**Who needs it and why**
- Makers and repairers of scaffolding weld a forged fitting to each end of a ledger. By hand, the two fittings end up out of line and the beads vary.
- They need a twin-torch circular seam welder that finishes both ends in one run.

**The work**
- Tube 48.3 × 3.2 mm to EN 39, 500 to 2,500 mm long.
- Fittings 90–102 × 50–62 mm, 20 mm thick, about 0.8 kg each.
- Seam speed 450 to 600 mm/min, a full turn with overlap.
- The two fittings stay in line through the weld.

**Targets**
- Press the joint together with 1,870 N at 0.6 MPa air.
- While closing near hands, push with no more than 150 N.
- Floor space 5.0 × 1.1 m, height 1.8 m without the torch leads.
- No more than 1.5 t, for an ordinary fork truck.
- Ledger 850 to 1,050 mm above the floor.
- A stop button within 1 m of either loading place, at every ledger length.
- Keep spatter and arc light off the operator.
- Control electronics protected to IP54 against grinding dust and splashes.

**What it connects to**
- 380 V three-phase, at most 900 W without the welding sources.
- Shop air, 0.4 to 0.6 MPa.
- Two welding sources owned by the customer, each up to 350 A at 60 % duty.
- 15 kg wire spools, 270 mm across.

**Making and selling**
- 40 a year, built to order, mostly one to a customer. Ledger lengths and fittings differ from one customer to the next.
- A middle-priced machine: it must cost clearly less than a robot cell, but it works every shift.
- The maker is a small steel fabricator and machine builder. Its mill takes nothing longer than about 1 m, and it has no long-bed grinder.

**Design reasoning**

**What the ledger asks for**

The tube's circumference is π × 48.3 = 152 mm, so 450–600 mm/min means 3 to 4 rpm. The longest ledger weighs 2.5 m × 3.56 kg/m + 2 × 0.82 kg = 10.5 kg. The main load is the 1,870 N clamp force, and the main difficulty is keeping two heads in line and in phase anywhere along 2 m.

**Decisions**

1. **Turn the ledger and let the torches stand.** Orbiting torches would wind up their leads by more than a turn at every weld. Each end of the ledger sits in a nest on a spindle. The headstock is fixed and the tailstock slides.

2. **Bed of two hollow sections, 120 × 200 × 8 mm, 3,900 long.** A 40 mm plate, 380 wide, would weigh 465 kg. The two beams weigh about 290 kg and are some 24 times as stiff. The clamp bends the bed with 1,870 N × 0.525 m = 982 N·m, which bows it 0.07 mm over 2.5 m.

3. **Rail seats that need no long mill.** Each size 30 profile rail lies on a bright flat bar, 2,890 mm long. Jack screws level the bar, countersunk M8 screws hold it, and 5 mm of epoxy grout carries it. Sending the bed out for milling would add transport and waiting to every order.

4. **Short clamp stroke, movable anchor.** One cylinder covering all lengths needs a 2 m stroke, and its body behind the tailstock would break the 5 m limit. Instead an anchor plate rides on the same rails, and a 16 mm pin locks it every 45 mm. A 63 × 125 cylinder between anchor and tailstock takes up the rest.
   - Force: 3,117 mm² × 0.6 MPa = 1,870 N.
   - Pin shear: 1,870 N / 196 mm² = 9.5 MPa.
   - The cylinder sits 300 mm below the spindle, clear of pulley and brushes. The couple of 561 N·m over carriages 356 mm apart puts 0.8 kN on each of the tailstock's four, against a rating of 38.7 kN.

5. **One motor and a line shaft for both spindles.** Two synchronised motors could lose phase at a power cut, with the ledger half welded. A 32 mm hexagon bar links the bronze hubs under the two heads, and toothed belts of 36:72 teeth drive the spindles. Drawn hexagon needs no keyway 3.6 m long.
   - Speed: 1,400 rpm / 70 / 2 = 10 rpm.
   - Need: the longest ledger, 5 mm off centre, takes 103 N × 5 mm = 0.5 N·m, and four 12 N brushes about as much; seals and bearings add a few more.
   - Available: the 0.75 kW motor could give some 460 N·m through the gearing. The inverter limits it to 110 N·m, 165 peak, to protect the belts. At 110 N·m one belt pulls at most 55 N·m / 45.8 mm = 1.2 kN, at the peak 1.8 kN.
   - An Oldham coupling takes up to 3 mm of offset between reducer and head hub.

6. **Spindles as complete units.** Two 30210 taper roller bearings take the clamp's thrust in a flanged housing that comes out whole. Four jaws in each nest move 3 mm either way and cover the range of fittings. Two magnets hold a fitting during loading.

7. **A current path of its own.** A clamp on the frame would send 350 A through the bearings. Two 200 A brushes on a bronze ring serve each spindle. Tube supports, brush holders and feeders stand on phenolic.

8. **Torches retract up and back at 35°.** The ledger leaves upward to the front; a vertical lift would leave the torch above it. A 32 × 100 cylinder raises the torch with 691 mm² × 0.4 MPa = 276 N. Three dovetail slides with 120 mm of travel each, and a tilting clamp, set the torch.

9. **Shields that slide sideways.** A hinged door would swing into the operator's place. Each shield runs 300 mm on two round rails, and magnets hold it at both ends.

**Making it**

- Beams, sleepers and posts: sawn hollow section, welded and painted.
- Head frames: welded from laser-cut S235 plates, 8 to 20 mm thick, with a 2 mm floor sheet. Base and spindle seats are machined after welding, because welding pulls them out of true. The frame is 543 mm long and fits the mill.
- Covers, console and cabinet: 2 mm DC01, laser cut, bent and powder coated. At 40 machines a year no press tool pays.
- Spindles, flanges and housings: turned C45. Hubs and return rings: bronze. Trim slides: milled 6061.
- Bought: rails, bearings, belts, reducer, motor, cylinders, valves, torches, feeders and all controls.

**Cables and air**

- The welding sources plug into a plate behind the bed. Everything for the tailstock runs in one drag chain, 85 mm radius.
- Motor and reducer sit in a louvred bay, with the controls in a sealed bay above.
- A stop cuts torque, weld triggers and valve coils, and vents the clamp and the lines to both torch cylinders. Each torch cylinder has a pilot-operated check valve at its rod end, because a raised torch could otherwise slide down, and a hand vent for the air that this valve traps.

**Order of assembly**

1. Weld and paint the bed, level it, grout the pads, fit rails and carriages.
2. Weld, machine and coat the heads; fit hubs, belts and guards.
3. Grind the headstock's shims to height and bolt the heads down; a long key reaches the inner screws through plugged holes in roof and shoulder.
4. Fit spindles, nests, brushes and supports, then lay in a ledger as a gauge for supports and torches. Add torch arms, feeders and shields.
5. Fit clamp and anchor, push in the line shaft, then phase the nests.
6. Add cabinet, drive, console and chain; wire and test.

For service, the rear hatch opens to pulley and brushes. The tail's belt changes over the shaft's far end, the head's through the parted coupling.

**Check against the brief**

- Ledger length: travel met for 500 to 2,500 mm. The clamp still opens at least 70 mm between pin holes, and a fitting needs 10 mm at each end. At 500 mm the two facing trim screws end 33 mm apart. They have collars and a socket for a 4 mm key, because knobs would stand 9 mm apart and could trap a finger. The torch leads' loops overlap at that length, so handling there is to be tested.
- Fitting range: met, 90–102 × 50–62 mm.
- Seam speed: met, 3 to 4 rpm out of 10. Overlap: met, the spindles have no end stop and turn 384° in the model's run.
- Fittings in line: to be tested. The 0.6 mm of jaw play lets each fitting sit about 1° off, and the hexagon's play in its two hubs adds 0.3°. Is some 2.5° between the two good enough for the buyer? If not, the jaws need a device that takes up their play.
- Clamp force: slightly missed at the joint. The piston gives 1,870 N, and an estimated 60 N of friction leaves about 1,810 N; to be tested. The buyer must say whether that will do.
- Closing force: the regulator is set to 0.045 MPa, and 3,117 mm² × 0.045 MPa = 140 N. At 0.06 MPa it would be 187 N, and hands can't rely on the estimated 60 N of friction. To be tested with the line shaft's bellows on: the push must stay under 150 N and still move the tailstock both ways.
- Floor space and height: met, about 4.4 × 0.94 m with the longest ledger and the clamp open; 1.59 m high.
- Mass: met by estimate, 1.1 to 1.2 t; to be weighed.
- Ledger height: met, 950 mm.
- Stop buttons: met, 0.91 m in a straight line at the worst length, 0.76 m of it along the bed.
- Spatter and arc light: partly missed. Each shield's window, 266 × 158 mm, is closed by a welding filter of shade 13. Each shield has a switch, and an open shield blocks both arcs. But the shields end 173 mm past their seams and are open at that side: from one head the other's arc still shows, so the operator still needs a helmet. A side screen has to be worked out that clears tube support and torch as the shield slides.
- IP54: the cabinet has a gasket, glands and a filtered fan. The console's fascia, which carries the operator panel, lies on a gasket under eight screws, and its cable comes in through a gland. Both are to be tested. The tail's button box has no gasket in the model yet and needs one.
- Power: met. The spindles take at most 165 N·m × 1.05 rad/s = 173 W. Even at 40 % efficiency through gearing and motor that is 433 W from the mains, and the 120 W supply for 24 V adds about 140 W.
- Supply, air, sources and spools: met. The 400 V drive runs on 380 V, 5 % less; 0.4 MPa still raises a torch with 276 N; sockets and each pair of brushes take 400 A; the feeders hold 270 mm spools.
- Work in every shift: not shown; the wear of brushes, belts and bronze hubs has to be worked out.
- Price: not costed; before release it has to be, and compared with a robot cell.

**Trade-offs**

- The line shaft lies bare between the heads. It turns slowly, but a sleeve can catch on it, so its guarding is missed: spatter-proof bellows on both sides of the tailstock must cover it. Their guide rings on the turning hexagon have to be worked out, and how they fold from 2,486 to 366 mm behind the tailstock. So has their pull: the opening clamp has only 2,803 mm² × 0.045 MPa − 60 N = 66 N to spare.
- The opening tailstock passes 2 mm over the anchor plate, at the low force only. Guarding is missed there too: a rubber lip along its rear edge must keep fingers out. Its section has to be worked out, so that it closes the gap of up to 70 mm before the plate and still clears the cylinder's plate and the anchor's lug.
- The open tail shield covers the tail's button box, so the clamp buttons are repeated on two stations on the bed.
- The belts rely on the inverter's torque limit being set correctly. That stays open: the setting must be locked and checked on each machine, and lowered if the belt's rating, not shown yet, is under 1.8 kN.

I haven't drawn the bellows, the lip, the shields' side screens and the button box's gasket into the model below yet; all four hold up its release.

design.py (build123d, millimetres) builds the pieces and their assembly, and ends with product, the parts list, where each made piece names the folder of its shop programs. Its other words: bodies: what moves as one, the first standing still; joins: how the copies of a body hold; joints: a tree, each at 0 in the pose drawn; stops: copies that meet at the end of a range; couples: gears, screws, belts and cables; followers: pushed along until they touch; springs: their two ends; cables: drawn only; order: each copy with the way it comes from, and how far; show: about six seconds of the product at work; yearly: how many are made in a year; spec: the ratings, loads, sizes and flows of such a product; drives: what moves each axis; tools: tool points with their payload. Part 1 of 6:

FILE: design.py
"""Twin-torch circular seam welder for scaffolding ledgers.

X runs along the ledger, Y from front to back, Z up. Headstock and tailstock are mirror images. Their sizes count from the
middle of their own weld seam: x toward the other head, y to the back, z up.
"""
import math
from collections import defaultdict
from contextlib import contextmanager
from itertools import accumulate

from build123d import *


# ---- Standards
CLEAR = {3: 3.4, 4: 4.5, 5: 5.5, 6: 6.6, 8: 9, 10: 11}  # ISO 273, medium
CAP_HEAD = {3: (5.5, 2.5), 4: (7, 3), 5: (8.5, 4), 6: (10, 5), 8: (13, 6), 10: (16, 8), 14: (21, 12)}  # ISO 4762: head, key
SUNK_HEAD = 2.24  # ISO 10642: head to thread
SHEET, SHEET_R = 2, 2.5
CLINCH_HOLE = 6.4  # self-clinching nut M5
BUTTON_HOLE = 22.5  # IEC 60947-5-1
GLAND_HOLE = 20.5  # cable gland M20
GROMMET_HOLE = 40
BUSH_HOLE, BUSH_T = 8.2, 2  # insulating bush M6
WASHER_T = 1.6  # ISO 7089, M6 and M8
LEAD_IN = 0.5
RUN = 0.05  # play of a sliding fit
SKIM = 1  # taken off a seat after welding

# ---- The work
AXIS_Z = 950
TUBE_D, TUBE_WALL, TUBE_L = 48.3, 3.2, 1310  # EN 39
TUBE_MIN, TUBE_MAX = 500, 2500
DRAW_OUT, DRAW_R, LIFT_OUT, LIFT_ANGLE = 1.5, 1000, 700, 130  # unloading: so many degrees of a flat arc, then a straight lift
FITTING_L, FITTING_W, FITTING_T, FITTING_R = 96, 56, 20, 12

# ---- Bed
BED_X0, BED_X1 = -620, 3280
BED_Y, BED_W, BED_TOP = -110, 380, 525
BEAM_W, BEAM_H, BEAM_WALL = 120, 200, 8  # EN 10219
BED_UNDER = BED_TOP - BEAM_H
SLEEPER_XS, SLEEPER_Y, SLEEPER_L = (-450, 730, 1910, 3090), -45, 570
SLEEPER_W, SLEEPER_H, SLEEPER_CAP_T, VENT_D = 150, 250, 5, 8
SOLE_L, SOLE_W, SOLE_T, FOOT_PITCH, FOOT_THREAD = 780, 110, 20, 700, 20
SOLE_Z = BED_UNDER - SLEEPER_H - SOLE_T
END_T, END_TOP = 15, 590
PAD_L, PAD_W, PAD_T, PAD_OFFSET = 2890, 100, 15, 22
PAD_PITCH, PAD_COUNT, PAD_SINK_D = 360, 8, 18.4  # countersunk M8 screws
GROUT_W, GROUT_T, JACK_YS, JACK_L = 86, 5, (-8, 62), 16  # the jack screws take up 2.5 mm of bow either way
RAIL_YS, RAIL_X, RAIL_L, RAIL_PITCH = (-210, -10), 1826, 2822, 80
RAIL_Z = BED_TOP + GROUT_T + PAD_T
BEAM_OFFSET = BED_Y + (BED_W - BEAM_W) / 2 - RAIL_YS[1]  # from a rail out to the middle of its beam
RAIL_W, RAIL_H, BLOCK_L, BLOCK_W, BLOCK_H, BLOCK_PITCH, BLOCK_THREAD = 28, 26, 98, 60, 45, 40, 12  # profile rail 30
BLOCK_UNDER, WIPER_W, WIPER_H, WIPER_R, BLOCK_PORT_D, BLOCK_PORT_Z = 6, 50, 38, 18, 5, 22
WIPER_T, WIPER_AT, WIPER_SCREWS = 2, BLOCK_L / 2 - 3.5, [(-20, 16), (20, 16)]
RISER_L, RISER_H, SHIM_T, SHIM_BLANK = 90, 60, 5, 6
STOP_L, STOP_W, STOP_H, STOP_PITCH, BUFFER_Z, BUFFER_L = 25, 50, 44, 28, 35, 8
TRAY_X0, TRAY_L, CABLE_TRAY_L, TRAY_W, TRAY_H, TRAY_PITCH = SLEEPER_XS[2], 1470, 2420, 140, 45, (60, 108)
CHAIN_Y, CHAIN_W, CHAIN_H, CHAIN_R, CHAIN_PITCH = 170, 90, 36, 85, 60
CHAIN_FIXED_X, CHAIN_MOVING_X, CHAIN_LOOP_X = 710, 1700, 2720
CHAIN_Z = BED_UNDER + SHEET + CHAIN_H / 2
CHAIN_END_HOLES = [(20, 12), (20, 34)]
LANES = {"plus": -32, "minus": -16.5, "trunk": -3, "buttons": 8.5, "air": 19, "feeder": 28, "gas": 36}  # across the chain
CHAIN_ARM_W, CHAIN_ARM_T, CHAIN_ARM_H, CHAIN_ARM_FOOT = 40, 8, 230, 65
SERVICE_X, SERVICE_Z, SERVICE_L, SERVICE_W, SERVICE_T = -170, 400, 420, 225, 5
SERVICE_ROW = 190
SOCKET_AT, SOCKET_HOLE = [(x, SERVICE_ROW) for x in (-125, -75, 25, 75)], 24.5
CONTROL_AT, CONTROL_HOLE = [(x, SERVICE_ROW) for x in (-175, 175)], 20.5
GAS_AT, GAS_HOLE = [(x, SERVICE_ROW) for x in (-25, 125)], 14.5

# ---- Head frames
BASE_Z, BASE_T = RAIL_Z + BLOCK_H - SKIM - AXIS_Z, 20
FLOOR_Z = BASE_Z + BASE_T
BASE_X, BASE_Y = (-390, 78), (-252, 68)
BLOCK_XS, BLOCK_SEAT_L = (28, -328), 104
BASE_SEATS = [(BASE_X[0], BLOCK_XS[1] + BLOCK_SEAT_L / 2), (BLOCK_XS[0] - BLOCK_SEAT_L / 2, BASE_X[1])]
BELT_WAY = (-266, -218, -160, -25)  # the guard covers it from below
BASE_CLAMPS, FACE_CLAMPS = [(x, y) for x in (-190, -55) for y in (-180, 20)], [(y, FLOOR_Z + 30) for y in (-180, -80, 30)]  # for the mill
FACE_X, FACE_T, BACK_X, PLATE_T = -90, 20, -465, 12
SPOT_FACE_D, ACCESS_D = 200, 30
FRONT_Y, REAR_Y, WALL_T, WALL_R = -216, 150, 8, 12
ROOF_Z, SHOULDER, HAUNCH = 175, 65, 90
TOP_Z = ROOF_Z + PLATE_T
WALL_X0, WALL_X1 = BACK_X + PLATE_T, FACE_X - FACE_T
WALL_X, WALL_L = (WALL_X0 + WALL_X1) / 2, WALL_X1 - WALL_X0
FRONT_LINE = [(FRONT_Y + SHOULDER, ROOF_Z), (FRONT_Y, ROOF_Z - SHOULDER), (FRONT_Y, FLOOR_Z)]
REAR_LINE = [(REAR_Y - HAUNCH, FLOOR_Z), (REAR_Y, FLOOR_Z + HAUNCH), (REAR_Y, ROOF_Z)]
BULKHEAD_X, BULKHEAD_Z, BULKHEAD_HOLE = -196, -140, 130
HATCH = [(-180, -220), (110, -220), (110, -60), (132, -40), (132, 40), (110, 60), (110, 142), (-135, 142), (-180, 97)]
HATCH_COVER = [(-210, -260), (124, -260), (142, -242), (142, 170), (-148, 170), (-210, 108)]
HATCH_SCREWS = [(y, z) for y in (-194, 128) for z in (-228, -80, 94)]
NOSE_REAR_Y, NOSE_H, DECK_SCREW_PITCH = 68, 58, 90
NOSE_L = BASE_X[1] - PLATE_T - FACE_X
NOSE_HOLES = [(15, 19), (-30, 19), (-30, 39), (-75, 39)]
DECK_Z = FLOOR_Z + NOSE_H + PLATE_T
VALVE_AT, VALVE_PITCH, COIL_XS = [(-90, 20), (90, 20)], 22, (62, -53)
JUNCTION_Z, JUNCTION_PITCH = -70, 100
REGULATOR_AT = (-90, -72)
GROMMET_AT = [(-70, -160), (70, -160)]

# ---- Spindles; they count by depth behind the seam
NEST_D, NEST_FACE, NEST_T = 190, 10, 25
POCKET_W, POCKET_DEPTH, POCKET_R = 64, 10, 10
JAW_W, JAW_L, JAW_LAND, JAW_TAPER = 63.6, 30, 4, 30
JAW_PLAY = 0.6  # on each side; it takes a forging's scatter and its growth in the weld
JAW_TRAVEL, JAW_SLOT, JAW_SCREWS = 3, 7.6, [(16, -16), (16, 16)]  # either way, for fittings from 90 x 50 to 102 x 62
JAW_AT = {0: FITTING_L / 2 + JAW_PLAY, 90: FITTING_W / 2 + JAW_PLAY}
POCKET_LS = {turn: 2 * math.ceil(nose + JAW_L + JAW_TRAVEL) for turn, nose in JAW_AT.items()}
MAGNET_D, MAGNET_T, MAGNET_SEAT, MAGNET_SINK, MAGNET_PITCH = 16, 4.5, 16.5, 4.6, 44
FLANGE_D, FLANGE_T, SPIGOT_D, SPIGOT_H, NEST_PCD = 160, 20, 80, 5, 130
NEST_HOLE, NEST_SINK_D, NEST_SINK = 14, 24, 13  # each nest turns 1.7 degrees either way, to bring the two in phase
SHAFT_D, SEAT_D, SHANK_D, SLIP_D, COLLAR_D, SHRINK = 50, 50.015, 49.99, 50.08, 60, 0.07  # seat m5, shank h6
NOSE_AT, COLLAR_AT, CONE_AT, SHANK_AT, THREAD_AT, SPINDLE_END = 30, 60, 80, 102, 300, 320
STUB_D, STUB_L = 12, 26
TAPER_D, TAPER_T, TAPER_B, TAPER_C = 90, 21.75, 20, 17  # ISO 355, 30210
CUP_SEAT = TAPER_D - 0.03  # N7
CARTRIDGE_AT, CARTRIDGE_L, CARTRIDGE_D, CARTRIDGE_BORE = 76, 124, 125, 80
CARTRIDGE_FLANGE_D, CARTRIDGE_PCD = 196, 176  # the screws pass the spindle's flange, so the unit comes out whole
CARTRIDGE_FLANGE_T = SKIM - FACE_X - CARTRIDGE_AT  # it bears on the floor of the spot face
CAP_D, CAP_T, CAP_PCD, CAP_SPIGOT, CAP_HOLE = 124, 12, 108, 3, 62
CAP_ACCESS_D, GREASE_ANGLE, GREASE_AT, GREASE_WAY, GREASE_THREAD = 11, 30, 6, 5, 10
SEAL_D, SEAL_T = 80, 8  # DIN 3760, 60 x 80 x 8
SLEEVE_AT, SLEEVE_L, PULLEY_W = 196, 26, 40
PULLEY_AT = SLEEVE_AT + SLEEVE_L
BELT_AT, RING_AT = PULLEY_AT + PULLEY_W / 2, PULLEY_AT + PULLEY_W
RING_D, RING_W, RING_SCREW_AT, FLAG_R, BRUSH_AT = 100, 40, 32, 43, RING_AT + 15
KEY_W, KEY_H, KEY_L, KEY_DEPTH, KEYWAY_TOP = 14, 9, 32, 5.5, 28.8  # DIN 6885
NUT_PITCH, NUT_T, TAB_T, TAB_W, TAB_DEPTH, RELIEF_W, RELIEF_D = 1.5, 11, 1.25, 6, 2.6, 3, 47.6  # DIN 981 KM10, DIN 5406 MB10
TAB_L, TAB_IN = 26, 8
BRUSH_W, BRUSH_T, BRUSH_L, BRUSH_SPRING_L = 25, 20, 30, 18
HOLDER_R0, HOLDER_R, HOLDER_W, HOLDER_T, HOLDER_PITCH, INSULATOR_W = 53, 115, 40, 26, 22, 25
INSULATOR_L = BRUSH_AT - HOLDER_T / 2 + BULKHEAD_X
SENSOR_AT, SENSOR_WEB_Y, SENSOR_FOOT, SENSOR_TIP_Y, SENSOR_W, SENSOR_T = 366, -110, 40, 24, 64, 3
TETHER_H, TETHER_T, TETHER_PITCH = 6, 0.3, 54
SENSOR_SCREWS, ENCODER_PITCH, SWITCH_HOLE = [(-136, -14), (-136, 14)], 30, 12.5
FLAG_OUT, FLAG_HEAD, SWITCH_GAP, SWITCH_L = 20, 5, 2, 70  # the home flag stands out, to keep the lock nut out of the switch's field
SWITCH_AT = RING_AT + RING_W + FLAG_OUT + FLAG_HEAD + SWITCH_GAP

# ---- Line shaft and belts
BELT_PITCH, BELT_W, BELT_TEETH, BELT_BACK, BELT_LAND = 8, 30, 170, 1.55, 0.69  # ISO 13050, 1360-8M-30
SMALL_TEETH, LARGE_TEETH, LINE_DROP = 36, 72, 445
LINE_Z = AXIS_Z - LINE_DROP
SMALL_R, LARGE_R = (teeth * BELT_PITCH / math.tau for teeth in (SMALL_TEETH, LARGE_TEETH))
IDLER_D, IDLER_AT, IDLER_TRAVEL = 50, (49.8, -122), 15  # on the slack run; it slides either way, and takes up 7.4 mm of belt or gives 4.7
IDLER_PLATE_L, IDLER_PLATE_W, IDLER_PITCH = 146, 30, 84
# The belt's wheels, clockwise; the idler runs on its back.
BELT_WHEELS = [((BED_Y, -LINE_DROP), SMALL_R), ((0, 0), LARGE_R), (IDLER_AT, -IDLER_D / 2 - BELT_BACK)]
HEX_AF, HEX_PLAY, LINE_X0, LINE_X1 = 32, 0.1, -210, 3365  # the line shaft stops on the drive stub
MOUTH_D, MOUTH_L = 40, 4  # the cone that leads the hexagon into hubs and journal
SCRAPER_PCD, SCRAPER_THREAD = 48, 8
HUB_AT, HUB_COLLAR_D, HUB_COLLAR_T, HUB_THREAD_AT, HUB_END = 132, 58, 12, 260, 280
BALL_D, BALL_W = 80, 16  # ISO 15, 6010
BALL_SEAT = BALL_D - 0.02  # N7
LOWER_AT, HUB_KEY_AT = HUB_AT + HUB_COLLAR_T, BELT_AT - 2
LOWER_D, LOWER_L, LOWER_BORE, LOWER_FLANGE_D, LOWER_PCD = 92, SLEEVE_AT - LOWER_AT, 73, 122, 107
HUB_SPACER_L = LOWER_L - 2 * BALL_W
LOWER_FLANGE_END = LOWER_L - PLATE_T + SKIM  # the flange bears on the floor of the hanger's spot face
HANGER_W, HANGER_TOP, HANGER_SEAT_D = 124, BASE_Z + LINE_DROP, LOWER_FLANGE_D + 2
GUARD_W = HANGER_W + 2 * SHEET
GUARD_L, GUARD_KNEE, GUARD_LEAN, GUARD_HOLE = 71, 26, 19.5, 80
GUARD_SCREWS, GUARD_POST_D, GUARD_POST_WALL = [(-48, 72), (40, 72)], 12, 2.5
NUT_COVER_D, NUT_COVER_WALL, NUT_COVER_L = 88.9, 3.2, 25
SHROUD_D, SHROUD_WALL, SHROUD_L, SHROUD_SCREW_AT = 95, 2.5, 200, 12
JOURNAL_L, JOURNAL_COLLAR_D, JOURNAL_COLLAR_T = 55, 60, 16
UNIT_PITCH, UNIT_HOLE = 111, 90  # flanged bearing unit UCF210; a belt passes through the hole
REDUCER_SPIGOT, REDUCER_PCD, REDUCER_BORE, REDUCER_CENTRES = 80, 95, 25, 63  # worm reducer, size 63
REDUCER_MID, REDUCER_SLEEVE, REDUCER_INPUT, REDUCER_RATIO = 92, 112, 115, 70
STUB_KEY_W, STUB_KEY_H, STUB_KEY_L, STUB_KEY_DEPTH = 8, 7, 50, 4  # DIN 6885
DRIVE_HEX_L, COUPLING_D, COUPLING_HUB_L, COUPLING_DISC_L = 100, 75, 30, 24  # Oldham coupling
COUPLING_KEY_L, COUPLING_KEY_AT, TENON_W, TENON_H, REDUCER_SHAFT_D = 22, 15, 36, 9, 32
COUPLING_X = LINE_X0 - DRIVE_HEX_L - COUPLING_HUB_L - COUPLING_DISC_L / 2
REDUCER_SHAFT_L = COUPLING_X - COUPLING_DISC_L / 2 - (BED_X0 - END_T - REDUCER_MID + REDUCER_SLEEVE / 2)  # from the reducer's sleeve to the disc
REDUCER_SHAFT_KEYS = [(STUB_KEY_L, REDUCER_SLEEVE / 2), (COUPLING_KEY_L, COUPLING_KEY_AT - REDUCER_SHAFT_L)]
MOTOR_PCD = 100  # IEC 80 B14

# ---- Clamp and anchor
CLAMP_Y, CLAMP_Z, CLAMP_TRAVEL = -80, -300, 120
CLAMP_BODY, CLAMP_SQUARE, CLAMP_TIES, CLAMP_COLLAR, CLAMP_SHOULDER = 246, 75, 56.5, 45, 37  # ISO 15552, 63 x 125
CLAMP_PLATE_L, CLAMP_PLATE_W, CLAMP_PLATE_PITCH, CLAMP_WAY = 136, 76, (112, 44), 80
ANCHOR_X, ANCHOR_L, ANCHOR_W, ANCHOR_T, ANCHOR_PITCH = 1940, 190, 264, 15, 100
ANCHOR_SINK_D, ANCHOR_SINK = 15, 9
PIN_Y, PIN_D, PIN_L, PIN_HEAD_D, PIN_HEAD_H, PIN_LIFT = 42, 16, 74, 25, 30, 20
PIN_BOSS_D, PIN_BOSS_L, INDEX_HOLE, INDEX_PITCH = 36, 42, 17.5, 45
LUG_W, LUG_H, LUG_T, GUSSET_L, GUSSET_PITCH = 84, 80, 10, 55, 68
ROD_BUSH_D, ROD_BUSH_BORE, ROD_COLLAR_D, ROD_COLLAR_T = 21, 16.25, 30, 6
ROD_FLOAT, ROD_END_PLAY = 1.5, 1  # the bushes' play in the lug: to each side, and along the rod
ROD_BUSH_L = ROD_COLLAR_T + (LUG_T + ROD_END_PLAY) / 2

# ---- Torch arms; s runs up the slope from the knee, t square to it
FEED_ANGLE, FEED_TRAVEL = 35, 100
KNEE, ARM_L, ARM_DEPTH, ARM_WAIST, ARM_HEEL_Y = (-96, 321), 360, 90, 90, 120
ARM_W, CHEEK_T, STRIP_T, STRIP_R = 60, 10, 4, 5
ARM_Z = TOP_Z + PLATE_T
ARM_FOOT = (-190, FACE_X, -135, 135)
ARM_SCREWS = [(-172, -60), (-172, 30), (-172, 118), (-132, -118)]
FEED_RAIL_S, FEED_RAIL_T, FEED_RAIL_L, FEED_RAIL_PITCH = 145, -58, 200, 60
FEED_BLOCK_S, FEED_BLOCK_L, FEED_BLOCK_H, FEED_BLOCK_PITCH = 92, 77.5, 30, (36, 32)  # profile rail 20
FEED_PLATE_T = 10
FEED_PLATE = [(60, -86), (130, -125), (180, -125), (239, -45), (239, 5), (205, 5), (60, -30)]
ROD_T, ROD_H, FEED_NOSE, FEED_NOSE_PITCH, FEED_NOSE_L = -18, 19, 24, 2, 14
ARM_END_T, ARM_END_REACH, ARM_END_HOLE = 6, 45, 25.5  # the cylinder finds its line in this hole before its nut is tightened
ROD_LUG_S, ROD_LUG_L, ROD_LUG_W, ROD_LUG_H, ROD_LUG_PITCH = 228, 44, 20, 22, 28
FEED_STOP_S, FEED_STOP_H, FEED_STOP_SCREW_H = 30, 45, 35

# ---- Trim slides, three on each arm
SLIDE_L, SLIDE_W, SLIDE_BASE_H, SLIDE_H, SLIDE_TRAVEL, SLIDE_PITCH = 180, 66, 21, 34, 120, 34
DOVETAIL_W, DOVETAIL_H, DOVETAIL_ANGLE, DOVETAIL_GAP = 46, 6, 60, 0.5
GIB_T, GIB_H, GIB_Z, GIB_GAP, GIB_SIDE = 5, 6, 18.3, 0.3, 38  # the gap behind the gib leaves room for the anodising
GIB_SCREWS, GIB_LOCK, GIB_TIP, GIB_SEAT = [(-20, GIB_Z), (20, GIB_Z)], (0, GIB_Z), 28, 4.2
END_PLAY = 0.15
SADDLE_L, CHANNEL_W, CHANNEL_FLOOR = 60, 15, 4
SLIDE_SINK_D, SLIDE_SINK_FLOOR = 9.5, 10
TRIM_AXIS, TRIM_D, TRIM_PITCH, TRIM_NUT_D = 13, 8, 1.25, 14
TRIM_STEM_L, TRIM_TIP_D, TRIM_TIP_HOLE, TRIM_TIP_L, TRIM_TIP_OUT = 14, 6, 6.3, 27, 3
TRIM_COLLAR_D, TRIM_KEY = 18, 4
CLIP_GROOVE_D, CLIP_GROOVE_W = 5, 0.8  # DIN 6799
LIFT_AT = (78, 344)
LIFT_SET, CROSS_SET, ALONG_SET = 10, 10, -30  # each saddle from the middle of its slide, toward the knob
ANGLE_L, ANGLE_T = 140, 10
TORCH_PLATE_W, TORCH_PLATE_T, TORCH_PIVOT = 60, 10, (-10, -214)
TILT_R, TILT_SLOT, TILT_RANGE, TORCH_TILT, TORCH_SWIVEL = 20, 7.2, 45, 9, 11
TORCH_D, TORCH_BEND, TORCH_KNEE, TORCH_REACH = 30, 36, 32, 105
TORCH_CLAMP_W, TORCH_CLAMP_BACK, TORCH_CLAMP_FRONT, TORCH_CLAMP_Z = 42, 32, 32, (-10, 30)
TORCH_CLAMP_R, PINCH_Y, SLIT_W = 3, -23, 2

# ---- Tube supports
SUPPORT_X, SUPPORT_ARM_END, SUPPORT_ARM_W, SUPPORT_ARM_H, SUPPORT_RIB_END = 150, 180, 100, 38, 120
SUPPORT_FOOT_L, SUPPORT_FOOT_T, SUPPORT_FOOT_PITCH = 56, 10, (36, 70)
SUPPORT_W, UPRIGHT_H, SUPPORT_SCREW_ZS = 50, 120, (-158, -136)
SUPPORT_RANGE, STEM_Z, STEM_TOP, SUPPORT_PAD_T = (-44, 6), -174, -76, 3
SUPPORT_JACK_AT, SUPPORT_JACK_L, SUPPORT_JACK_WAY, SUPPORT_JACK_PITCH = (7, 0), 80, 14, 1.25
FORK_GIVE, FORK_PIN_D, FORK_PIN_L, FORK_PIN_PITCH = 2, 8, 30, 32  # the fork rides on two shoulder screws, ISO 7379
FORK_SPRING_D, FORK_SPRING_WIRE, FORK_SPRING_COILS, FORK_SPRING_L, FORK_SPRING_FREE = 8, 1.25, 11, 24, 34  # 73 N as fitted
FORK_SPRING_HOLE = FORK_SPRING_D + 0.5
SUPPORT_Z = DECK_Z + SUPPORT_ARM_H + SUPPORT_PAD_T + SUPPORT_FOOT_T
SUPPORT_JACK_OUT = SUPPORT_Z - SUPPORT_FOOT_T - STEM_Z - 2  # here it is off its thread
ROLLER_D, ROLLER_BORE, ROLLER_W, ROLLER_GAP, ROLLER_COLLAR_D = 47, 20, 14, 6, 26  # ISO 15, 6204
ROLLER_Y = (TUBE_D + ROLLER_D) / 2 * math.sin(math.radians(45))
FORK_EAR, ROLLER_HOLE = 14, 8.5

# ---- Sliding arc shields
DOOR_Y, DOOR_X0, DOOR_X1, WING_X = -269, -203, 173, -323
DOOR_Z, WING_Z, DOOR_BEND_Z, HOOD_L, HOOD_ANGLE = -358, -108, 225, 266, 30
WINDOW_X, WINDOW_ALONG = (-143, 123), (58, 216)
ARC_FILTER_LAP, ARC_FILTER_T = 18, 3
ARC_FILTER = (WINDOW_X[1] - WINDOW_X[0] + 2 * ARC_FILTER_LAP, WINDOW_ALONG[1] - WINDOW_ALONG[0] + 2 * ARC_FILTER_LAP)
RIM_T, RIM_DEPTH, RIM_Z, HOOD_LIP, HOOD_CHEEK_FROM, HOOD_CHEEK_H = 6, 22, -336, 24, 75, 95
DOOR_TRAVEL, DOOR_RAIL_ZS, DOOR_RAIL_X, DOOR_SCREW_PITCH = 300, (-308, -172), -86, (195, 30)
DOOR_RAIL_L, DOOR_RAIL_START = 485, -234.5  # from rim to rim, so that it fills the blocks at both stops
DOOR_BLOCK, DOOR_BLOCK_PITCH = 45, (30, 32)  # supported round rail SBR16
DOOR_BLOCK_XS = (DOOR_X1 - RIM_T - DOOR_TRAVEL - DOOR_BLOCK / 2, WING_X + SHEET + DOOR_BLOCK / 2)
RIB_W, RIB_T, RIB_Z, RIB_L = 25, 8, -145, 365
CATCH_X, CATCH_Z, CATCH_L = sum(DOOR_BLOCK_XS) / 2, sum(DOOR_RAIL_ZS) / 2, DOOR_BLOCK_XS[0] - DOOR_BLOCK_XS[1] + DOOR_BLOCK - 2 * MAGNET_T - 1
CATCH_W, CATCH_H, CATCH_MAGNET_H, CATCH_PITCH = 20, 40, 33, 100
CARRIER_L, CARRIER_H, CARRIER_T, CARRIER_PITCH = 192, 185, 6, (130, 50)
SHIELD_SWITCH_Z, SHIELD_SWITCH_T, SHIELD_SWITCH_SEAT, SHIELD_SWITCH_PITCH = -50, 19, 13, 26
SHIELD_SWITCH_LEAD, SHIELD_SWITCH_WAY = -24, 8  # its lead passes the wall behind the bulkhead
RIB_X = DOOR_X0 + SHEET + RIB_W / 2

# ---- Wire feeders
POST_AT, POST_W, POST_WALL, POST_FOOT_W, POST_FOOT_T, POST_PITCH = (-350, 85), 60, 4, 112, 10, 88
FEEDER_Z, FEEDER_TILT = 417, 18
SHELF, SHELF_R, SHELF_T, SHELF_PAD_T = (-60, 100, -62, 62), 8, 8, 6
SHELF_SCREWS = [(x, y) for x in (-10, 80) for y in (-48, 48)]
SPOOL_AT, SPOOL_TILT, SPOOL_D, SPOOL_W, OUTLET_Z = (-338, -40, 177), 12, 270, 95, 115

# ---- Operator console and tail button box
CONSOLE_X, CONSOLE_W, CONSOLE_TOP, CONSOLE_H, CONSOLE_TILT = -394, 344, (-398, 1243), 320, 27
CONSOLE_BACK_Y, CONSOLE_BACK_Z, CONSOLE_CHIN_Y, CONSOLE_Z = -285, 1185, -440, 880
CONSOLE_OPENING, FASCIA_PITCH = (304, 264), (322, 290)
SCREEN_AT, SCREEN_CUT = (0, 50), (192, 138)  # 7 inch operator panel
CONSOLE_KEYS = [("Red lamp", 134, 90), ("Green lamp", 134, 48), ("Yellow button", 134, 6), ("Green mushroom", 134, -60),
                ("Yellow mushroom", 134, -108),
                ("Green button", 78, -60), ("Yellow button", 78, -108),
                ("Green button", 22, -60), ("Yellow button", 22, -108), ("Emergency stop", -120, -85)]
STAND_PLATE_W, STAND_PLATE_L, STAND_PLATE_T, STAND_PLATE_Y, STAND_PITCH, STAND_HOLE = 130, 330, 6, -27, (310, 110), 40
STAND_Y, STAND_Z = BED_Y - BED_W / 2 - POST_W / 2, 360
BOX_X, BOX_W, BOX_NOSE, BOX_H, BOX_TILT, BOX_CHIN_Z, BOX_BACK_Y = -328, 216, (-250, 175), 190, 45, 100, -66
BOX_OPENING, BOX_PITCH = (184, 138), (196, 158)
BOX_KEYS = [("Green mushroom", -68, 42), ("Yellow mushroom", -68, -38),
            *[(kind, x, y) for kind, y in (("Green button", 10), ("Yellow button", -44)) for x in (-18, 26, 70)]]
TERMINAL_PITCH, TERMINAL_WAYS, CONSOLE_TERMINAL_Z, BOX_TERMINAL_Z = 140, 12, 170, 222
BOX_WAY = (BOX_X, -112)

STATION_XS, STATION_Z, STATION_POST_L, STATION_OUT = (780, 2300), 550, 150, 20
STATION_L, STATION_W, STATION_H, STATION_PITCH = 170, 70, 55, (154, 54)
STATION_KEYS = {"Emergency stop": (-48, 0), "Green button": (8, 0), "Yellow button": (50, 0)}  # stop, clamp shut, clamp open

# ---- Drive and control cabinet
CABINET_X = BED_X0 - END_T
CABINET_Y, CABINET_W, CABINET_DEPTH, CABINET_H, CABINET_LIP = -65, 600, 300, 880, 30
DRIVE_BAY_H = 580  # motor and reducer lie below the partition, behind louvres; the controls lie above it, sealed to IP54
CONTROL_BAY_H = CABINET_H - DRIVE_BAY_H
GASKET_T, GASKET_SET, PARTITION_GLANDS = 3, 2, [(-230, 170), (-230, 215)]
CABINET_SCREWS = [(y, z) for y in (-196, 50) for z in (370, 565)]
DRIVE_COVER_SCREWS = [(y, z) for y in (-282, 282) for z in (-250, 0, 250)]
CABINET_DOOR_SCREWS = [(y, z) for y in (-282, -94, 94, 282) for z in (-133, 133)] + [(-282, 0), (282, 0)]
REDUCER_WAY, DOUBLER_T, DOUBLER_INSET = 120, 5, 5
SHELL_EARTH, BED_EARTH, BED_EARTH_WAY, COVER_EARTH = (130, 500), (40, 465), 70, (-60, -80)
PANEL_Z, PANEL_W, PANEL_H, PANEL_T, PANEL_GAP, PANEL_PITCH = 1056, 530, 230, 4, 10, (506, 206)
DIN_AT, DIN_L, DIN_PITCH = [(45, 55), (45, -55)], 410, 394  # IEC 60715, TH 35
INVERTER_AT, INVERTER_PITCH, EARTH_AT = (-206, 0), (56, 160), (250, -15)
GLAND_AT = [(depth, z) for z in (625, 670, 715, 760) for depth in (185, 225, 265)][:10]
AIR_UNIT_AT, AIR_UNIT_PITCH = (150, 330), 70
FAN_AT, FAN_PITCH, FAN_HOLE, FILTER_W, FILTER_T = (85, 790), 105, 112, 140, 12
ISOLATOR_AT = (220, 700)
LOUVRE_L, LOUVRE_W, LOUVRE_PITCH, LOUVRE_ZS = 90, 6, 16, (-190, 190)


# ==== Patterns and features
def grid(dx, dy, at=(0, 0)):
    return [(at[0] + i * dx / 2, at[1] + j * dy / 2) for i in (-1, 1) for j in (-1, 1)]


def row(pitch, count, at=(0, 0)):
    return [(at[0] + (k - (count - 1) / 2) * pitch, at[1]) for k in range(count)]


def column(pitch, count, at=(0, 0)):
    return [(at[0], at[1] + x) for x, _ in row(pitch, count)]


def polar(length, angle, at=(0, 0)):
    return at[0] + length * math.cos(math.radians(angle)), at[1] + length * math.sin(math.radians(angle))


def bolt_circle(pcd, count=4, start=45, at=(0, 0)):
    return [polar(pcd / 2, start + k * 360 / count, at) for k in range(count)]


def on_arm(s, t):
    return polar(t, FEED_ANGLE + 90, polar(s, FEED_ANGLE, KNEE))


def belt_legs():
    """For each wheel, from the large pulley on: centre, pitch radius, the angle at which the belt meets it, the run up to it, the wrap."""
    runs = []
    for (a, ra), (b, rb) in zip(BELT_WHEELS, BELT_WHEELS[1:] + BELT_WHEELS[:1]):
        spread = math.asin((rb - ra) / math.dist(a, b))
        runs.append((b, rb, math.atan2(b[1] - a[1], b[0] - a[0]) + spread + math.pi / 2, math.dist(a, b) * math.cos(spread)))
    return [(centre, r, meets, run, (meets - after[2]) * r % (math.tau * abs(r)))
            for (centre, r, meets, run), after in zip(runs, runs[1:] + runs[:1])]


BELT_LEGS = belt_legs()
BELT_MARKS = list(accumulate(length for *_, run, wrap in BELT_LEGS for length in (run, wrap / 2, wrap / 2)))  # start, middle and end of each wrap


def on_belt(s, h):
    """The point s along the belt from where its front run leaves the small pulley, h outside the pitch line, from the spindle's axis."""
    s %= BELT_MARKS[-1]
    for centre, r, meets, run, wrap in BELT_LEGS:
        if s <= run + wrap:
            angle = math.degrees(meets - max(0, s - run) / r)
            return polar(min(0, s - run), angle - 90, polar(r + h, angle, centre))
        s -= run + wrap


def outline(points, r=0, mode=Mode.ADD):
    """Sketch: a polygon, its corners rounded by r."""
    face = Face(Wire.make_polygon(points))
    if face.normal_at().Z < 0:
        face = Face(Wire.make_polygon(points[::-1]))
    add(face.fillet_2d(r, face.vertices()) if r else face, mode=mode)


def span(x0, x1, y0, y1, r=0, mode=Mode.ADD):
    """Sketch: a rectangle between its sides."""
    outline([(x0, y0), (x1, y0), (x1, y1), (x0, y1)], r, mode)


def holes(points, d):
    """Sketch: round holes."""
    with Locations(*points):
        Circle(d / 2, mode=Mode.SUBTRACT)


def beside(line, t):
    """The line that runs t to the left of a polyline."""
    ways = [(Vector(b) - Vector(a)).normalized() for a, b in zip(line, line[1:])]
    left = [Vector(-w.Y, w.X) for w in ways]
    moved = [Vector(p) + (a + b) * (t / (1 + a.dot(b))) for p, a, b in zip(line, left[:1] + left, left + left[-1:])]
    return [(p.X, p.Y) for p in moved]


def round_corner(face, corner, r):
    return face.fillet_2d(r, [min(face.vertices(), key=lambda v: math.dist((v.X, v.Y), corner))])


def bent(line, t=SHEET, r=SHEET_R):
    """Sketch: the section of a bent sheet that lies to the left of a polyline, with inside radius r."""
    other = beside(line, t)
    face = Face(Wire.make_polygon(line + other[::-1]))
    for a, b, c, twin in zip(line, line[1:], line[2:], other[1:]):
        turns_left = (Vector(b) - Vector(a)).cross(Vector(c) - Vector(b)).Z > 0
        face = round_corner(round_corner(face, b, r + t * turns_left), twin, r + t * (not turns_left))
    add(face)


def blunt(points, corners, r):
    """Sketch: an anticlockwise polygon, with the given corners rounded to follow a bent sheet."""
    face = Face(Wire.make_polygon(points))
    for corner in corners:
        face = round_corner(face, corner, r)
    add(face)


def barrel(d, z0, z1, points=((0, 0),), mode=Mode.ADD, on=Plane.XY):
    """Part: cylinders from z0 to z1 of a plane."""
    with Locations(*[on.location * Pos(x, y, (z0 + z1) / 2) for x, y in points]):
        Cylinder(d / 2, abs(z1 - z0), mode=mode)


def bore(d, z0, z1, points=((0, 0),), on=Plane.XY):
    barrel(d, z0, z1, points, Mode.SUBTRACT, on)


def block(x0, x1, y0, y1, z0, z1, mode=Mode.ADD):
    """Part: a box between its faces."""
    with Locations(((x0 + x1) / 2, (y0 + y1) / 2, (z0 + z1) / 2)):
        Box(abs(x1 - x0), abs(y1 - y0), abs(z1 - z0), mode=mode)


def hexagon(af, z0, z1, mode=Mode.ADD, corner=30):
    """Part: a hexagon prism, with a corner at that angle from x."""
    face = Face(Wire.make_polygon([(*p, z0) for p in bolt_circle(af / math.cos(math.pi / 6), 6, corner)]))
    extrude(face, amount=z1 - z0, dir=(0, 0, 1), mode=mode)


def key_seat(width, length, z, floor):
    """Part: a round-ended keyway along z, open toward +x."""
    with BuildSketch(Plane.YZ.offset(floor), mode=Mode.PRIVATE) as seat:
        with Locations((0, z)):
            SlotOverall(length, width, rotation=90)
    extrude(seat.sketch, amount=width, mode=Mode.SUBTRACT)


def lead_in(part, *rims, size=LEAD_IN):
    """Part: chamfers the circles about the z axis, each given as (diameter, z)."""
    circles = [e for e in part.edges().filter_by(GeomType.CIRCLE)
               if any(abs(2 * e.radius - d) < 0.01 and (e.arc_center - Vector(0, 0, z)).length < 0.01 for d, z in rims)]
    chamfer(circles, size)


RAIL_HOLES = row(RAIL_PITCH, RAIL_L // RAIL_PITCH)
PAD_SCREWS = row(PAD_PITCH, PAD_COUNT, (0, BEAM_OFFSET))
PAD_JACKS = [p for y in JACK_YS for p in row(PAD_PITCH, PAD_COUNT, (0, y))]
STAND_SCREWS = grid(*STAND_PITCH, (0, STAND_PLATE_Y))
TRAY_SCREWS = [p for x in SLEEPER_XS for p in grid(*TRAY_PITCH, (x, 0))]
CHAIN_SCREWS = [(CHAIN_FIXED_X + x, y) for x, y in CHAIN_END_HOLES]
INDEX_HOLES = [(ANCHOR_X - RAIL_X + x, PIN_Y - RAIL_YS[1]) for x in range(TUBE_MIN - TUBE_L, TUBE_MAX - TUBE_L, INDEX_PITCH)]
BLOCK_HOLES = grid(BLOCK_PITCH, BLOCK_PITCH)
BASE_HOLES = [p for x in BLOCK_XS for y in RAIL_YS for p in grid(BLOCK_PITCH, BLOCK_PITCH, (x, y))]
ROOF_ACCESS = [(x, y) for x, y in BASE_HOLES if x < FACE_X and y > FRONT_Y + SHOULDER]
SHOULDER_FACE = Plane((0, *FRONT_LINE[1]), x_dir=(1, 0, 0), z_dir=(0, -1, 1))
SHOULDER_ACCESS = [(x, (y - FRONT_Y) * math.sqrt(2) - WALL_T / 2) for x, y in BASE_HOLES if x < FACE_X and 0 < y - FRONT_Y < SHOULDER]
ANCHOR_HOLES = [p for at in grid(ANCHOR_PITCH, RAIL_YS[1] - RAIL_YS[0]) for p in grid(BLOCK_PITCH, BLOCK_PITCH, at)]
DECK_SCREWS = [p for y in (FRONT_Y + PLATE_T / 2, NOSE_REAR_Y - PLATE_T / 2) for p in row(DECK_SCREW_PITCH, 2, (FACE_X + NOSE_L / 2, y))]
FEED_RAIL_HOLES = row(FEED_RAIL_PITCH, 4)
SLIDE_HOLES = grid(SLIDE_PITCH, SLIDE_PITCH)
TRIM_THREAD = (TRIM_TIP_L - SLIDE_L - TRIM_TIP_OUT, (SLIDE_TRAVEL + TRIM_NUT_D - SLIDE_L) / 2)
DOOR_RAIL_HOLES = [p for at in row(DOOR_SCREW_PITCH[0], 3) for p in column(DOOR_SCREW_PITCH[1], 2, at)]
FASCIA_SCREWS = grid(*FASCIA_PITCH) + row(FASCIA_PITCH[0], 2) + column(FASCIA_PITCH[1], 2)
CARRIER_SCREWS = grid(*CARRIER_PITCH)
CARRIER_SUNK = [p for x in DOOR_BLOCK_XS for z in DOOR_RAIL_ZS for p in grid(*DOOR_BLOCK_PITCH, (x - CATCH_X, z - CATCH_Z))] + row(CATCH_PITCH, 2)
SILL_L = CABINET_W - 2 * CABINET_LIP
SILL_NUTS = [(y, z + CONTROL_BAY_H / 2) for y, z in CABINET_DOOR_SCREWS if abs(y) < SILL_L / 2 and z < 0]
LIP_NUTS = ([(y, z + DRIVE_BAY_H / 2) for y, z in DRIVE_COVER_SCREWS]
            + [(y, z + CABINET_H - CONTROL_BAY_H / 2) for y, z in CABINET_DOOR_SCREWS if abs(y) > SILL_L / 2])
HOLDER_HOLES = column(HOLDER_PITCH, 2, (HOLDER_R, 0))
CAP_SCREWS = bolt_circle(CAP_PCD, 4, 0)
FORK_PINS = row(FORK_PIN_PITCH, 2)
STEM_HEAD = Plane((0, STEM_TOP, PLATE_T / 2), x_dir=(1, 0, 0), z_dir=(0, 1, 0))
SCRAPER_SCREWS = bolt_circle(SCRAPER_PCD, 3, 0)
SHROUD_SCREWS = [Rot(0, 0, turn) * Pos(0, 0, SHROUD_SCREW_AT) * Rot(0, 90, 0) for turn in (60, 180, 300)]
JAW_SEATS = [Rot(0, 0, turn + half) * Pos(nose, 0, NEST_T - POCKET_DEPTH) for half in (0, 180) for turn, nose in JAW_AT.items()]
GREASE_POINT = Plane((*polar(CARTRIDGE_FLANGE_D / 2, GREASE_ANGLE), GREASE_AT), x_dir=(0, 0, 1), z_dir=(*polar(1, GREASE_ANGLE), 0))
GUARD_LINE = [(-GUARD_W / 2, HANGER_TOP - 1), *bolt_circle(GUARD_W / math.cos(math.pi / 6), 6, 210)[:3], (GUARD_W / 2, GUARD_KNEE)]
GUARD_LINE.append(polar(HANGER_TOP - GUARD_KNEE, 90 - GUARD_LEAN, GUARD_LINE[-1]))
HOOD_TOP = polar(HOOD_L, 90 - HOOD_ANGLE, (0, DOOR_BEND_Z))
HOOD = Plane((0, 0, DOOR_BEND_Z), x_dir=(1, 0, 0), z_dir=(0, *polar(1, 180 - HOOD_ANGLE)))
WINDOW = HOOD.location * Pos(sum(WINDOW_X) / 2, sum(WINDOW_ALONG) / 2, 0)
WINDOW_SCREWS = grid(ARC_FILTER[0] - ARC_FILTER_LAP, ARC_FILTER[1] - ARC_FILTER_LAP) + column(ARC_FILTER[1] - ARC_FILTER_LAP, 2)
DOOR_LINE = [(HOOD_TOP[0] + HOOD_LIP, HOOD_TOP[1]), HOOD_TOP, (0, DOOR_BEND_Z), (0, DOOR_Z)]
ARM_FRONT = [on_arm(ARM_L, 0), KNEE, (KNEE[0], ARM_Z)]
ARM_REAR = [(ARM_HEEL_Y, ARM_Z), on_arm(ARM_WAIST, -ARM_DEPTH), on_arm(ARM_L, -ARM_DEPTH)]
CONSOLE_LINE = [(y - STAND_Y, z - CONSOLE_Z) for y, z in ((CONSOLE_BACK_Y, CONSOLE_BACK_Z), CONSOLE_TOP,
                                                          polar(-CONSOLE_H, 90 - CONSOLE_TILT, CONSOLE_TOP),
                                                          (CONSOLE_CHIN_Y, CONSOLE_Z), (CONSOLE_BACK_Y, CONSOLE_Z))]
BOX_TOP = polar(BOX_H, 90 - BOX_TILT, BOX_NOSE)
BOX_LINE = [(BOX_BACK_Y, TOP_Z), (BOX_BACK_Y, BOX_TOP[1]), BOX_TOP, BOX_NOSE, (FRONT_Y - SHEET, BOX_CHIN_Z)]


def desk(top, nose):
    """The sloping face of a shell whose section lies in XY: x along the shell, y up the slope, z outward."""
    up = (Vector(top) - Vector(nose)).normalized()
    return Plane((Vector(top) + Vector(nose)) / 2, x_dir=(0, 0, 1), z_dir=(-up.Y, up.X, 0))


CONSOLE_DESK, BOX_DESK = desk(*CONSOLE_LINE[1:3]), desk(BOX_TOP, BOX_NOSE)


# ==== Bed
def hollow_section(w, h, wall):
    """Sketch: a rectangular hollow section to EN 10219."""
    RectangleRounded(w, h, 2 * wall)
    RectangleRounded(w - 2 * wall, h - 2 * wall, wall, mode=Mode.SUBTRACT)


def make_bed_beam():
    with BuildPart() as beam:
        with BuildSketch(Plane.YZ):
            hollow_section(BEAM_W, BEAM_H, BEAM_WALL)
        extrude(amount=BED_X1 - BED_X0)
        bore(8, 0, BEAM_H / 2, row(PAD_PITCH, PAD_COUNT, (RAIL_X - BED_X0, 0)))
    return beam.part


def make_sleeper():
    with BuildPart() as sleeper:
        with BuildSketch(Plane.YZ):
            hollow_section(SLEEPER_W, SLEEPER_H, BEAM_WALL)
        extrude(amount=SLEEPER_L / 2, both=True)
        bore(5, 0, SLEEPER_H / 2, [(CHAIN_Y - SLEEPER_Y + y, 0) for _, y in CHAIN_END_HOLES])
        bore(5, 0, SLEEPER_H / 2, grid(*TRAY_PITCH[::-1], (CHAIN_Y - SLEEPER_Y, 0)))
    return sleeper.part


def make_sleeper_cap():
    with BuildPart() as cap:
        with BuildSketch():
            RectangleRounded(SLEEPER_W - BEAM_WALL, SLEEPER_H - BEAM_WALL, 1.5 * BEAM_WALL)
            holes([(0, 3 * BEAM_WALL - SLEEPER_H / 2)], VENT_D)
        extrude(amount=SLEEPER_CAP_T)
    return cap.part


def make_sole_plate():
    with BuildPart() as sole:
        with BuildSketch():
            RectangleRounded(SOLE_L, SOLE_W, SOLE_T)
            holes(row(FOOT_PITCH, 2), FOOT_THREAD)
        extrude(amount=SOLE_T)
    return sole.part


def make_drive_end_plate():
    with BuildPart() as plate:
        with BuildSketch():
            span(-BED_W / 2, BED_W / 2, BED_UNDER - LINE_Z, END_TOP - LINE_Z, END_T)
            holes([(0, 0)], REDUCER_SPIGOT + 1)  # the reducer centres itself on its shaft
            holes(bolt_circle(REDUCER_PCD), CLEAR[8])
            holes([(y - BED_Y, z - LINE_Z) for y, z in CABINET_SCREWS], 8)
            holes([(BED_EARTH[0] - BED_Y, BED_EARTH[1] - LINE_Z)], 4)
        extrude(amount=END_T)
    return plate.part


def make_far_end_plate():
    with BuildPart() as plate:
        with BuildSketch():
            span(-BED_W / 2, BED_W / 2, BED_UNDER - LINE_Z, END_TOP - LINE_Z, END_T)
            holes([(0, 0)], UNIT_HOLE)
            holes(grid(UNIT_PITCH, UNIT_PITCH), 14)
            holes(row(BED_W - BEAM_W, 2, (0, BED_UNDER + 4 * BEAM_WALL - LINE_Z)), 2 * VENT_D)
        extrude(amount=END_T)
    return plate.part


def pad_for_rail(indexed):  # bright flat bar, levelled and grouted, in place of a seat milled on the welded bed
    with BuildPart() as pad:
        with BuildSketch():
            span(-PAD_L / 2, PAD_L / 2, PAD_OFFSET - PAD_W / 2, PAD_OFFSET + PAD_W / 2)
            holes(RAIL_HOLES + PAD_JACKS + grid(RAIL_L + STOP_L, STOP_PITCH), 8)
            if indexed:
                holes(INDEX_HOLES, INDEX_HOLE)
        extrude(amount=PAD_T)
        with Locations(*[(x, y, PAD_T) for x, y in PAD_SCREWS]):
            CounterSinkHole(CLEAR[8] / 2, PAD_SINK_D / 2, counter_sink_angle=90)
    return pad.part


def make_rail_pad():
    return pad_for_rail(False)


def make_index_pad():  # the rear pad, with the anchor pin's holes
    return pad_for_rail(True)


def make_pad_grout():
    with BuildPart() as grout:
        with BuildSketch():
            span(-PAD_L / 2, PAD_L / 2, PAD_OFFSET + PAD_W / 2 - GROUT_W, PAD_OFFSET + PAD_W / 2)
            holes(PAD_SCREWS + PAD_JACKS, CLEAR[8])
        extrude(amount=GROUT_T)
    return grout.part


def make_riser():
    with BuildPart() as riser:
        with BuildSketch():
            Rectangle(RISER_L, BLOCK_W)
        extrude(amount=RISER_H)
        bore(8, RISER_H - 20, RISER_H, BLOCK_HOLES)
    return riser.part


def make_fitting_shim():  # finished to measure, up to 1 thicker or thinner, to bring the spindles in line
    with BuildPart() as shim:
        with BuildSketch():
            RectangleRounded(RISER_L, BLOCK_W, 2)
            holes(BLOCK_HOLES, CLEAR[8])
        extrude(amount=SHIM_T)
    return shim.part


def make_rail_stop():
    with BuildPart() as stop:
        with BuildSketch():
            Rectangle(STOP_L, STOP_W)
            holes(column(STOP_PITCH, 2), CLEAR[8])
        extrude(amount=STOP_H)
        bore(5, -STOP_L / 2, STOP_L / 2, [(0, BUFFER_Z)], Plane.YZ)
    return stop.part


def tray(start, length):
    with BuildPart() as channel:
        with BuildSketch(Plane.YZ):
            bent([(-TRAY_W / 2, TRAY_H), (-TRAY_W / 2, 0), (TRAY_W / 2, 0), (TRAY_W / 2, TRAY_H)])
        extrude(amount=length)
        bore(CLEAR[5], 0, SHEET, [(x - start, y) for x, y in TRAY_SCREWS + CHAIN_SCREWS if 0 < x - start < length])
    return channel.part


def make_chain_tray():
    return tray(TRAY_X0, TRAY_L)


def make_cable_tray():
    return tray(TRAY_X0 - CABLE_TRAY_L, CABLE_TRAY_L - SHEET)


def make_chain_arm():
    with BuildPart() as arm:
        with BuildSketch(Plane.YZ):
            bent([(0, CHAIN_ARM_H), (0, 0), (CHAIN_ARM_FOOT, 0)], CHAIN_ARM_T, WALL_R)
        extrude(amount=CHAIN_ARM_W)
        bore(5, 0, CHAIN_ARM_T, [(x, y + CHAIN_Y - REAR_Y) for x, y in CHAIN_END_HOLES])
    return arm.part


def make_service_plate():
    with BuildPart() as plate:
        with BuildSketch():
            span(-SERVICE_L / 2, SERVICE_L / 2, 0, SERVICE_W, SERVICE_T)
            holes(SOCKET_AT, SOCKET_HOLE)
            holes(GAS_AT, GAS_HOLE)
            holes(CONTROL_AT, CONTROL_HOLE)
        extrude(amount=SERVICE_T)
    return plate.part


# ==== Head frames
def frame_section():
    """Sketch: the outside of a head frame, about the spindle's axis."""
    blunt(FRONT_LINE + REAR_LINE, (FRONT_LINE[1], REAR_LINE[1]), WALL_R + WALL_T)


def base_plate(hand):
    """Its underside is skimmed at both ends, where it stands on the carriages or shims."""
    with BuildPart() as plate:
        with BuildSketch():
            span(*BASE_X, *BASE_Y, 5)
            span(*BELT_WAY, 8, Mode.SUBTRACT)
            holes(BASE_HOLES + BASE_CLAMPS, CLEAR[8])
        extrude(amount=BASE_T)
        for start, end in BASE_SEATS:
            block(start, end, *BASE_Y, 0, SKIM, Mode.SUBTRACT)
        if hand < 0:
            mirror(about=Plane.XY.offset(BASE_T / 2), mode=Mode.REPLACE)
    return plate.part


def make_head_base_plate():
    return base_plate(1)


def make_tail_base_plate():
    return base_plate(-1)

def face_plate(hand):
    with BuildPart() as plate:
        with BuildSketch():
            frame_section()
            holes([(0, 0)], CARTRIDGE_D)
            holes(bolt_circle(CARTRIDGE_PCD, 6, 0), 8)
            holes(FACE_CLAMPS, CLEAR[8])
        extrude(amount=FACE_T)
        bore(SPOT_FACE_D, FACE_T - SKIM, FACE_T)
        lead_in(plate, (CARTRIDGE_D, FACE_T - SKIM), size=1)
        if hand < 0:
            mirror(about=Plane.XY.offset(FACE_T / 2), mode=Mode.REPLACE)
    return plate.part


def make_head_face_plate():
    return face_plate(1)


def make_tail_face_plate():
    return face_plate(-1)


def make_back_plate():
    with BuildPart() as plate:
        with BuildSketch():
            frame_section()
            outline(HATCH, 15, Mode.SUBTRACT)
            span(CLAMP_Y - CLAMP_WAY / 2, CLAMP_Y + CLAMP_WAY / 2, FLOOR_Z, 0, mode=Mode.SUBTRACT)
            holes(grid(*CLAMP_PLATE_PITCH, (CLAMP_Y, CLAMP_Z)), 8)
            holes(HATCH_SCREWS, 5)
        extrude(amount=PLATE_T)
    return plate.part


def make_hatch_cover():
    with BuildPart() as cover:
        with BuildSketch():
            outline(HATCH_COVER, 8)
            holes(HATCH_SCREWS, CLEAR[5])
        extrude(amount=SHEET)
    return cover.part


def front_wall(hand):
    with BuildPart() as wall:
        with BuildSketch(Plane.YZ.offset(WALL_X)):
            bent(FRONT_LINE, WALL_T, WALL_R)
        extrude(amount=WALL_L / 2, both=True)
        bore(6, 0, -FRONT_Y, grid(*CARRIER_PITCH, (CATCH_X, CATCH_Z)), Plane.XZ)
        bore(ACCESS_D, -WALL_T, 0, SHOULDER_ACCESS, SHOULDER_FACE)
        bore(4, 0, -FRONT_Y, column(SHIELD_SWITCH_PITCH, 2, (RIB_X, SHIELD_SWITCH_Z)), Plane.XZ)
        bore(SHIELD_SWITCH_WAY, 0, -FRONT_Y, [(RIB_X + SHIELD_SWITCH_LEAD, SHIELD_SWITCH_Z)], Plane.XZ)
        if hand < 0:
            mirror(about=Plane.YZ, mode=Mode.REPLACE)
    return wall.part


def make_head_front_wall():
    return front_wall(1)


def make_tail_front_wall():
    return front_wall(-1)


def make_rear_wall():
    with BuildPart() as wall:
        with BuildSketch(Plane.YZ):
            bent(REAR_LINE, WALL_T, WALL_R)
        extrude(amount=WALL_L / 2, both=True)
        bore(4, -REAR_Y, 0, [p for x, z in (*VALVE_AT, REGULATOR_AT) for p in row(VALVE_PITCH, 2, (-x, z))], Plane.XZ)
        bore(4, -REAR_Y, 0, row(JUNCTION_PITCH, 2, (0, JUNCTION_Z)), Plane.XZ)
        bore(GROMMET_HOLE, -REAR_Y, 0, GROMMET_AT, Plane.XZ)
    return wall.part


def make_bulkhead():
    shoulder, corner, _ = beside(FRONT_LINE, WALL_T)
    with BuildPart() as plate:
        with BuildSketch():
            blunt([(shoulder[0], ROOF_Z), shoulder, corner, (corner[0], BULKHEAD_Z), (REAR_Y - WALL_T, BULKHEAD_Z), (REAR_Y - WALL_T, ROOF_Z)],
                  [corner], 2 * WALL_R)
            holes([(0, 0)], BULKHEAD_HOLE)
            holes(HOLDER_HOLES + [(y, x) for x, y in HOLDER_HOLES] + SENSOR_SCREWS, 6)
            holes(row(IDLER_PITCH, 2, IDLER_AT), 8)
        extrude(amount=PLATE_T)
    return plate.part


def make_roof_plate():
    with BuildPart() as plate:
        with BuildSketch():
            span(BACK_X, FACE_X, FRONT_Y + SHOULDER, REAR_Y, 2)
            holes(ARM_SCREWS, 10)
            holes(grid(POST_PITCH, POST_PITCH, POST_AT), 8)
            holes([BOX_WAY, *ROOF_ACCESS], ACCESS_D)
        extrude(amount=PLATE_T)
    return plate.part


def hub_hanger(hand):
    """Its seat is faced with the spindle's after welding, so that the hub runs parallel to the rails and slides freely on the line shaft."""
    with BuildPart() as hanger:
        with BuildSketch():
            edge = [(GUARD_LINE[0][0], HANGER_TOP), *GUARD_LINE[1:-1], (GUARD_LINE[-1][0], HANGER_TOP)]  # it closes the belt guard
            blunt(edge, GUARD_LINE[1:4], SHEET_R + SHEET)
            holes([(0, 0)], LOWER_D + 1)  # the housing centres itself on the line shaft
            holes(bolt_circle(LOWER_PCD) + GUARD_SCREWS, 6)
        extrude(amount=PLATE_T)
        bore(HANGER_SEAT_D, PLATE_T - SKIM, PLATE_T)
        if hand < 0:
            mirror(about=Plane.XY.offset(PLATE_T / 2), mode=Mode.REPLACE)
    return hanger.part


def make_hanger():  # the head's
    return hub_hanger(1)


def make_tail_hanger():
    return hub_hanger(-1)


def make_belt_guard():
    with BuildPart() as guard:
        with BuildSketch():
            bent(GUARD_LINE)
        extrude(amount=GUARD_L / 2, both=True)
    return guard.part


def make_belt_guard_end():
    with BuildPart() as end:
        with BuildSketch():
            blunt(GUARD_LINE, GUARD_LINE[1:4], SHEET_R + SHEET)
            holes([(0, 0)], GUARD_HOLE)
            holes(GUARD_SCREWS, CLEAR[6])
        extrude(amount=SHEET)
    return end.part


def make_belt_guard_post():
    with BuildPart() as post:
        barrel(GUARD_POST_D, 0, GUARD_L)
        bore(GUARD_POST_D - 2 * GUARD_POST_WALL, 0, GUARD_L)
    return post.part


def make_nut_cover():  # shrouds the hub's slotted lock nut
    with BuildPart() as cover:
        barrel(NUT_COVER_D, 0, NUT_COVER_L)
        bore(NUT_COVER_D - 2 * NUT_COVER_WALL, 0, NUT_COVER_L)
    return cover.part


def make_coupling_guard():  # sits on the head's nut cover, and slides back to free the coupling
    with BuildPart() as guard:
        barrel(SHROUD_D, 0, SHROUD_L)
        bore(SHROUD_D - 2 * SHROUD_WALL, 0, SHROUD_L)
        for place in SHROUD_SCREWS:
            bore(4, 0, SHROUD_D, on=Plane(place))
    return guard.part


def make_floor_sheet():
    with BuildPart() as floor:
        with BuildSketch():
            span(BACK_X, BASE_X[0], FRONT_Y, REAR_Y - HAUNCH)
        extrude(amount=SHEET)
    return floor.part


def make_nose_end():
    with BuildPart() as plate:
        with BuildSketch():
            span(FRONT_Y, NOSE_REAR_Y, 0, NOSE_H)
            holes(NOSE_HOLES, 10)  # spare tapped holes
        extrude(amount=PLATE_T)
    return plate.part


def make_nose_side():
    with BuildPart() as plate:
        with BuildSketch():
            span(-NOSE_L / 2, NOSE_L / 2, 0, NOSE_H)
        extrude(amount=PLATE_T)
        bore(6, -NOSE_H, 18 - NOSE_H, row(DECK_SCREW_PITCH, 2, (0, PLATE_T / 2)), Plane.XZ)
    return plate.part


def make_deck():
    with BuildPart() as deck:
        with BuildSketch():
            span(FACE_X + 1, BASE_X[1], FRONT_Y, NOSE_REAR_Y + 4, 2)
            holes(DECK_SCREWS, CLEAR[6])
        extrude(amount=PLATE_T)
    return deck.part


# ==== Spindles
def lock_nut_seat(start, end):
    """Part: relief and tab slot of an M50 x 1.5 thread."""
    with BuildSketch(Plane.XY.offset(start), mode=Mode.PRIVATE) as relief:
        Circle(SHAFT_D)
        Circle(RELIEF_D / 2, mode=Mode.SUBTRACT)
    extrude(relief.sketch, amount=RELIEF_W, mode=Mode.SUBTRACT)
    key_seat(TAB_W, TAB_L, end - TAB_IN, SHAFT_D / 2 - TAB_DEPTH)
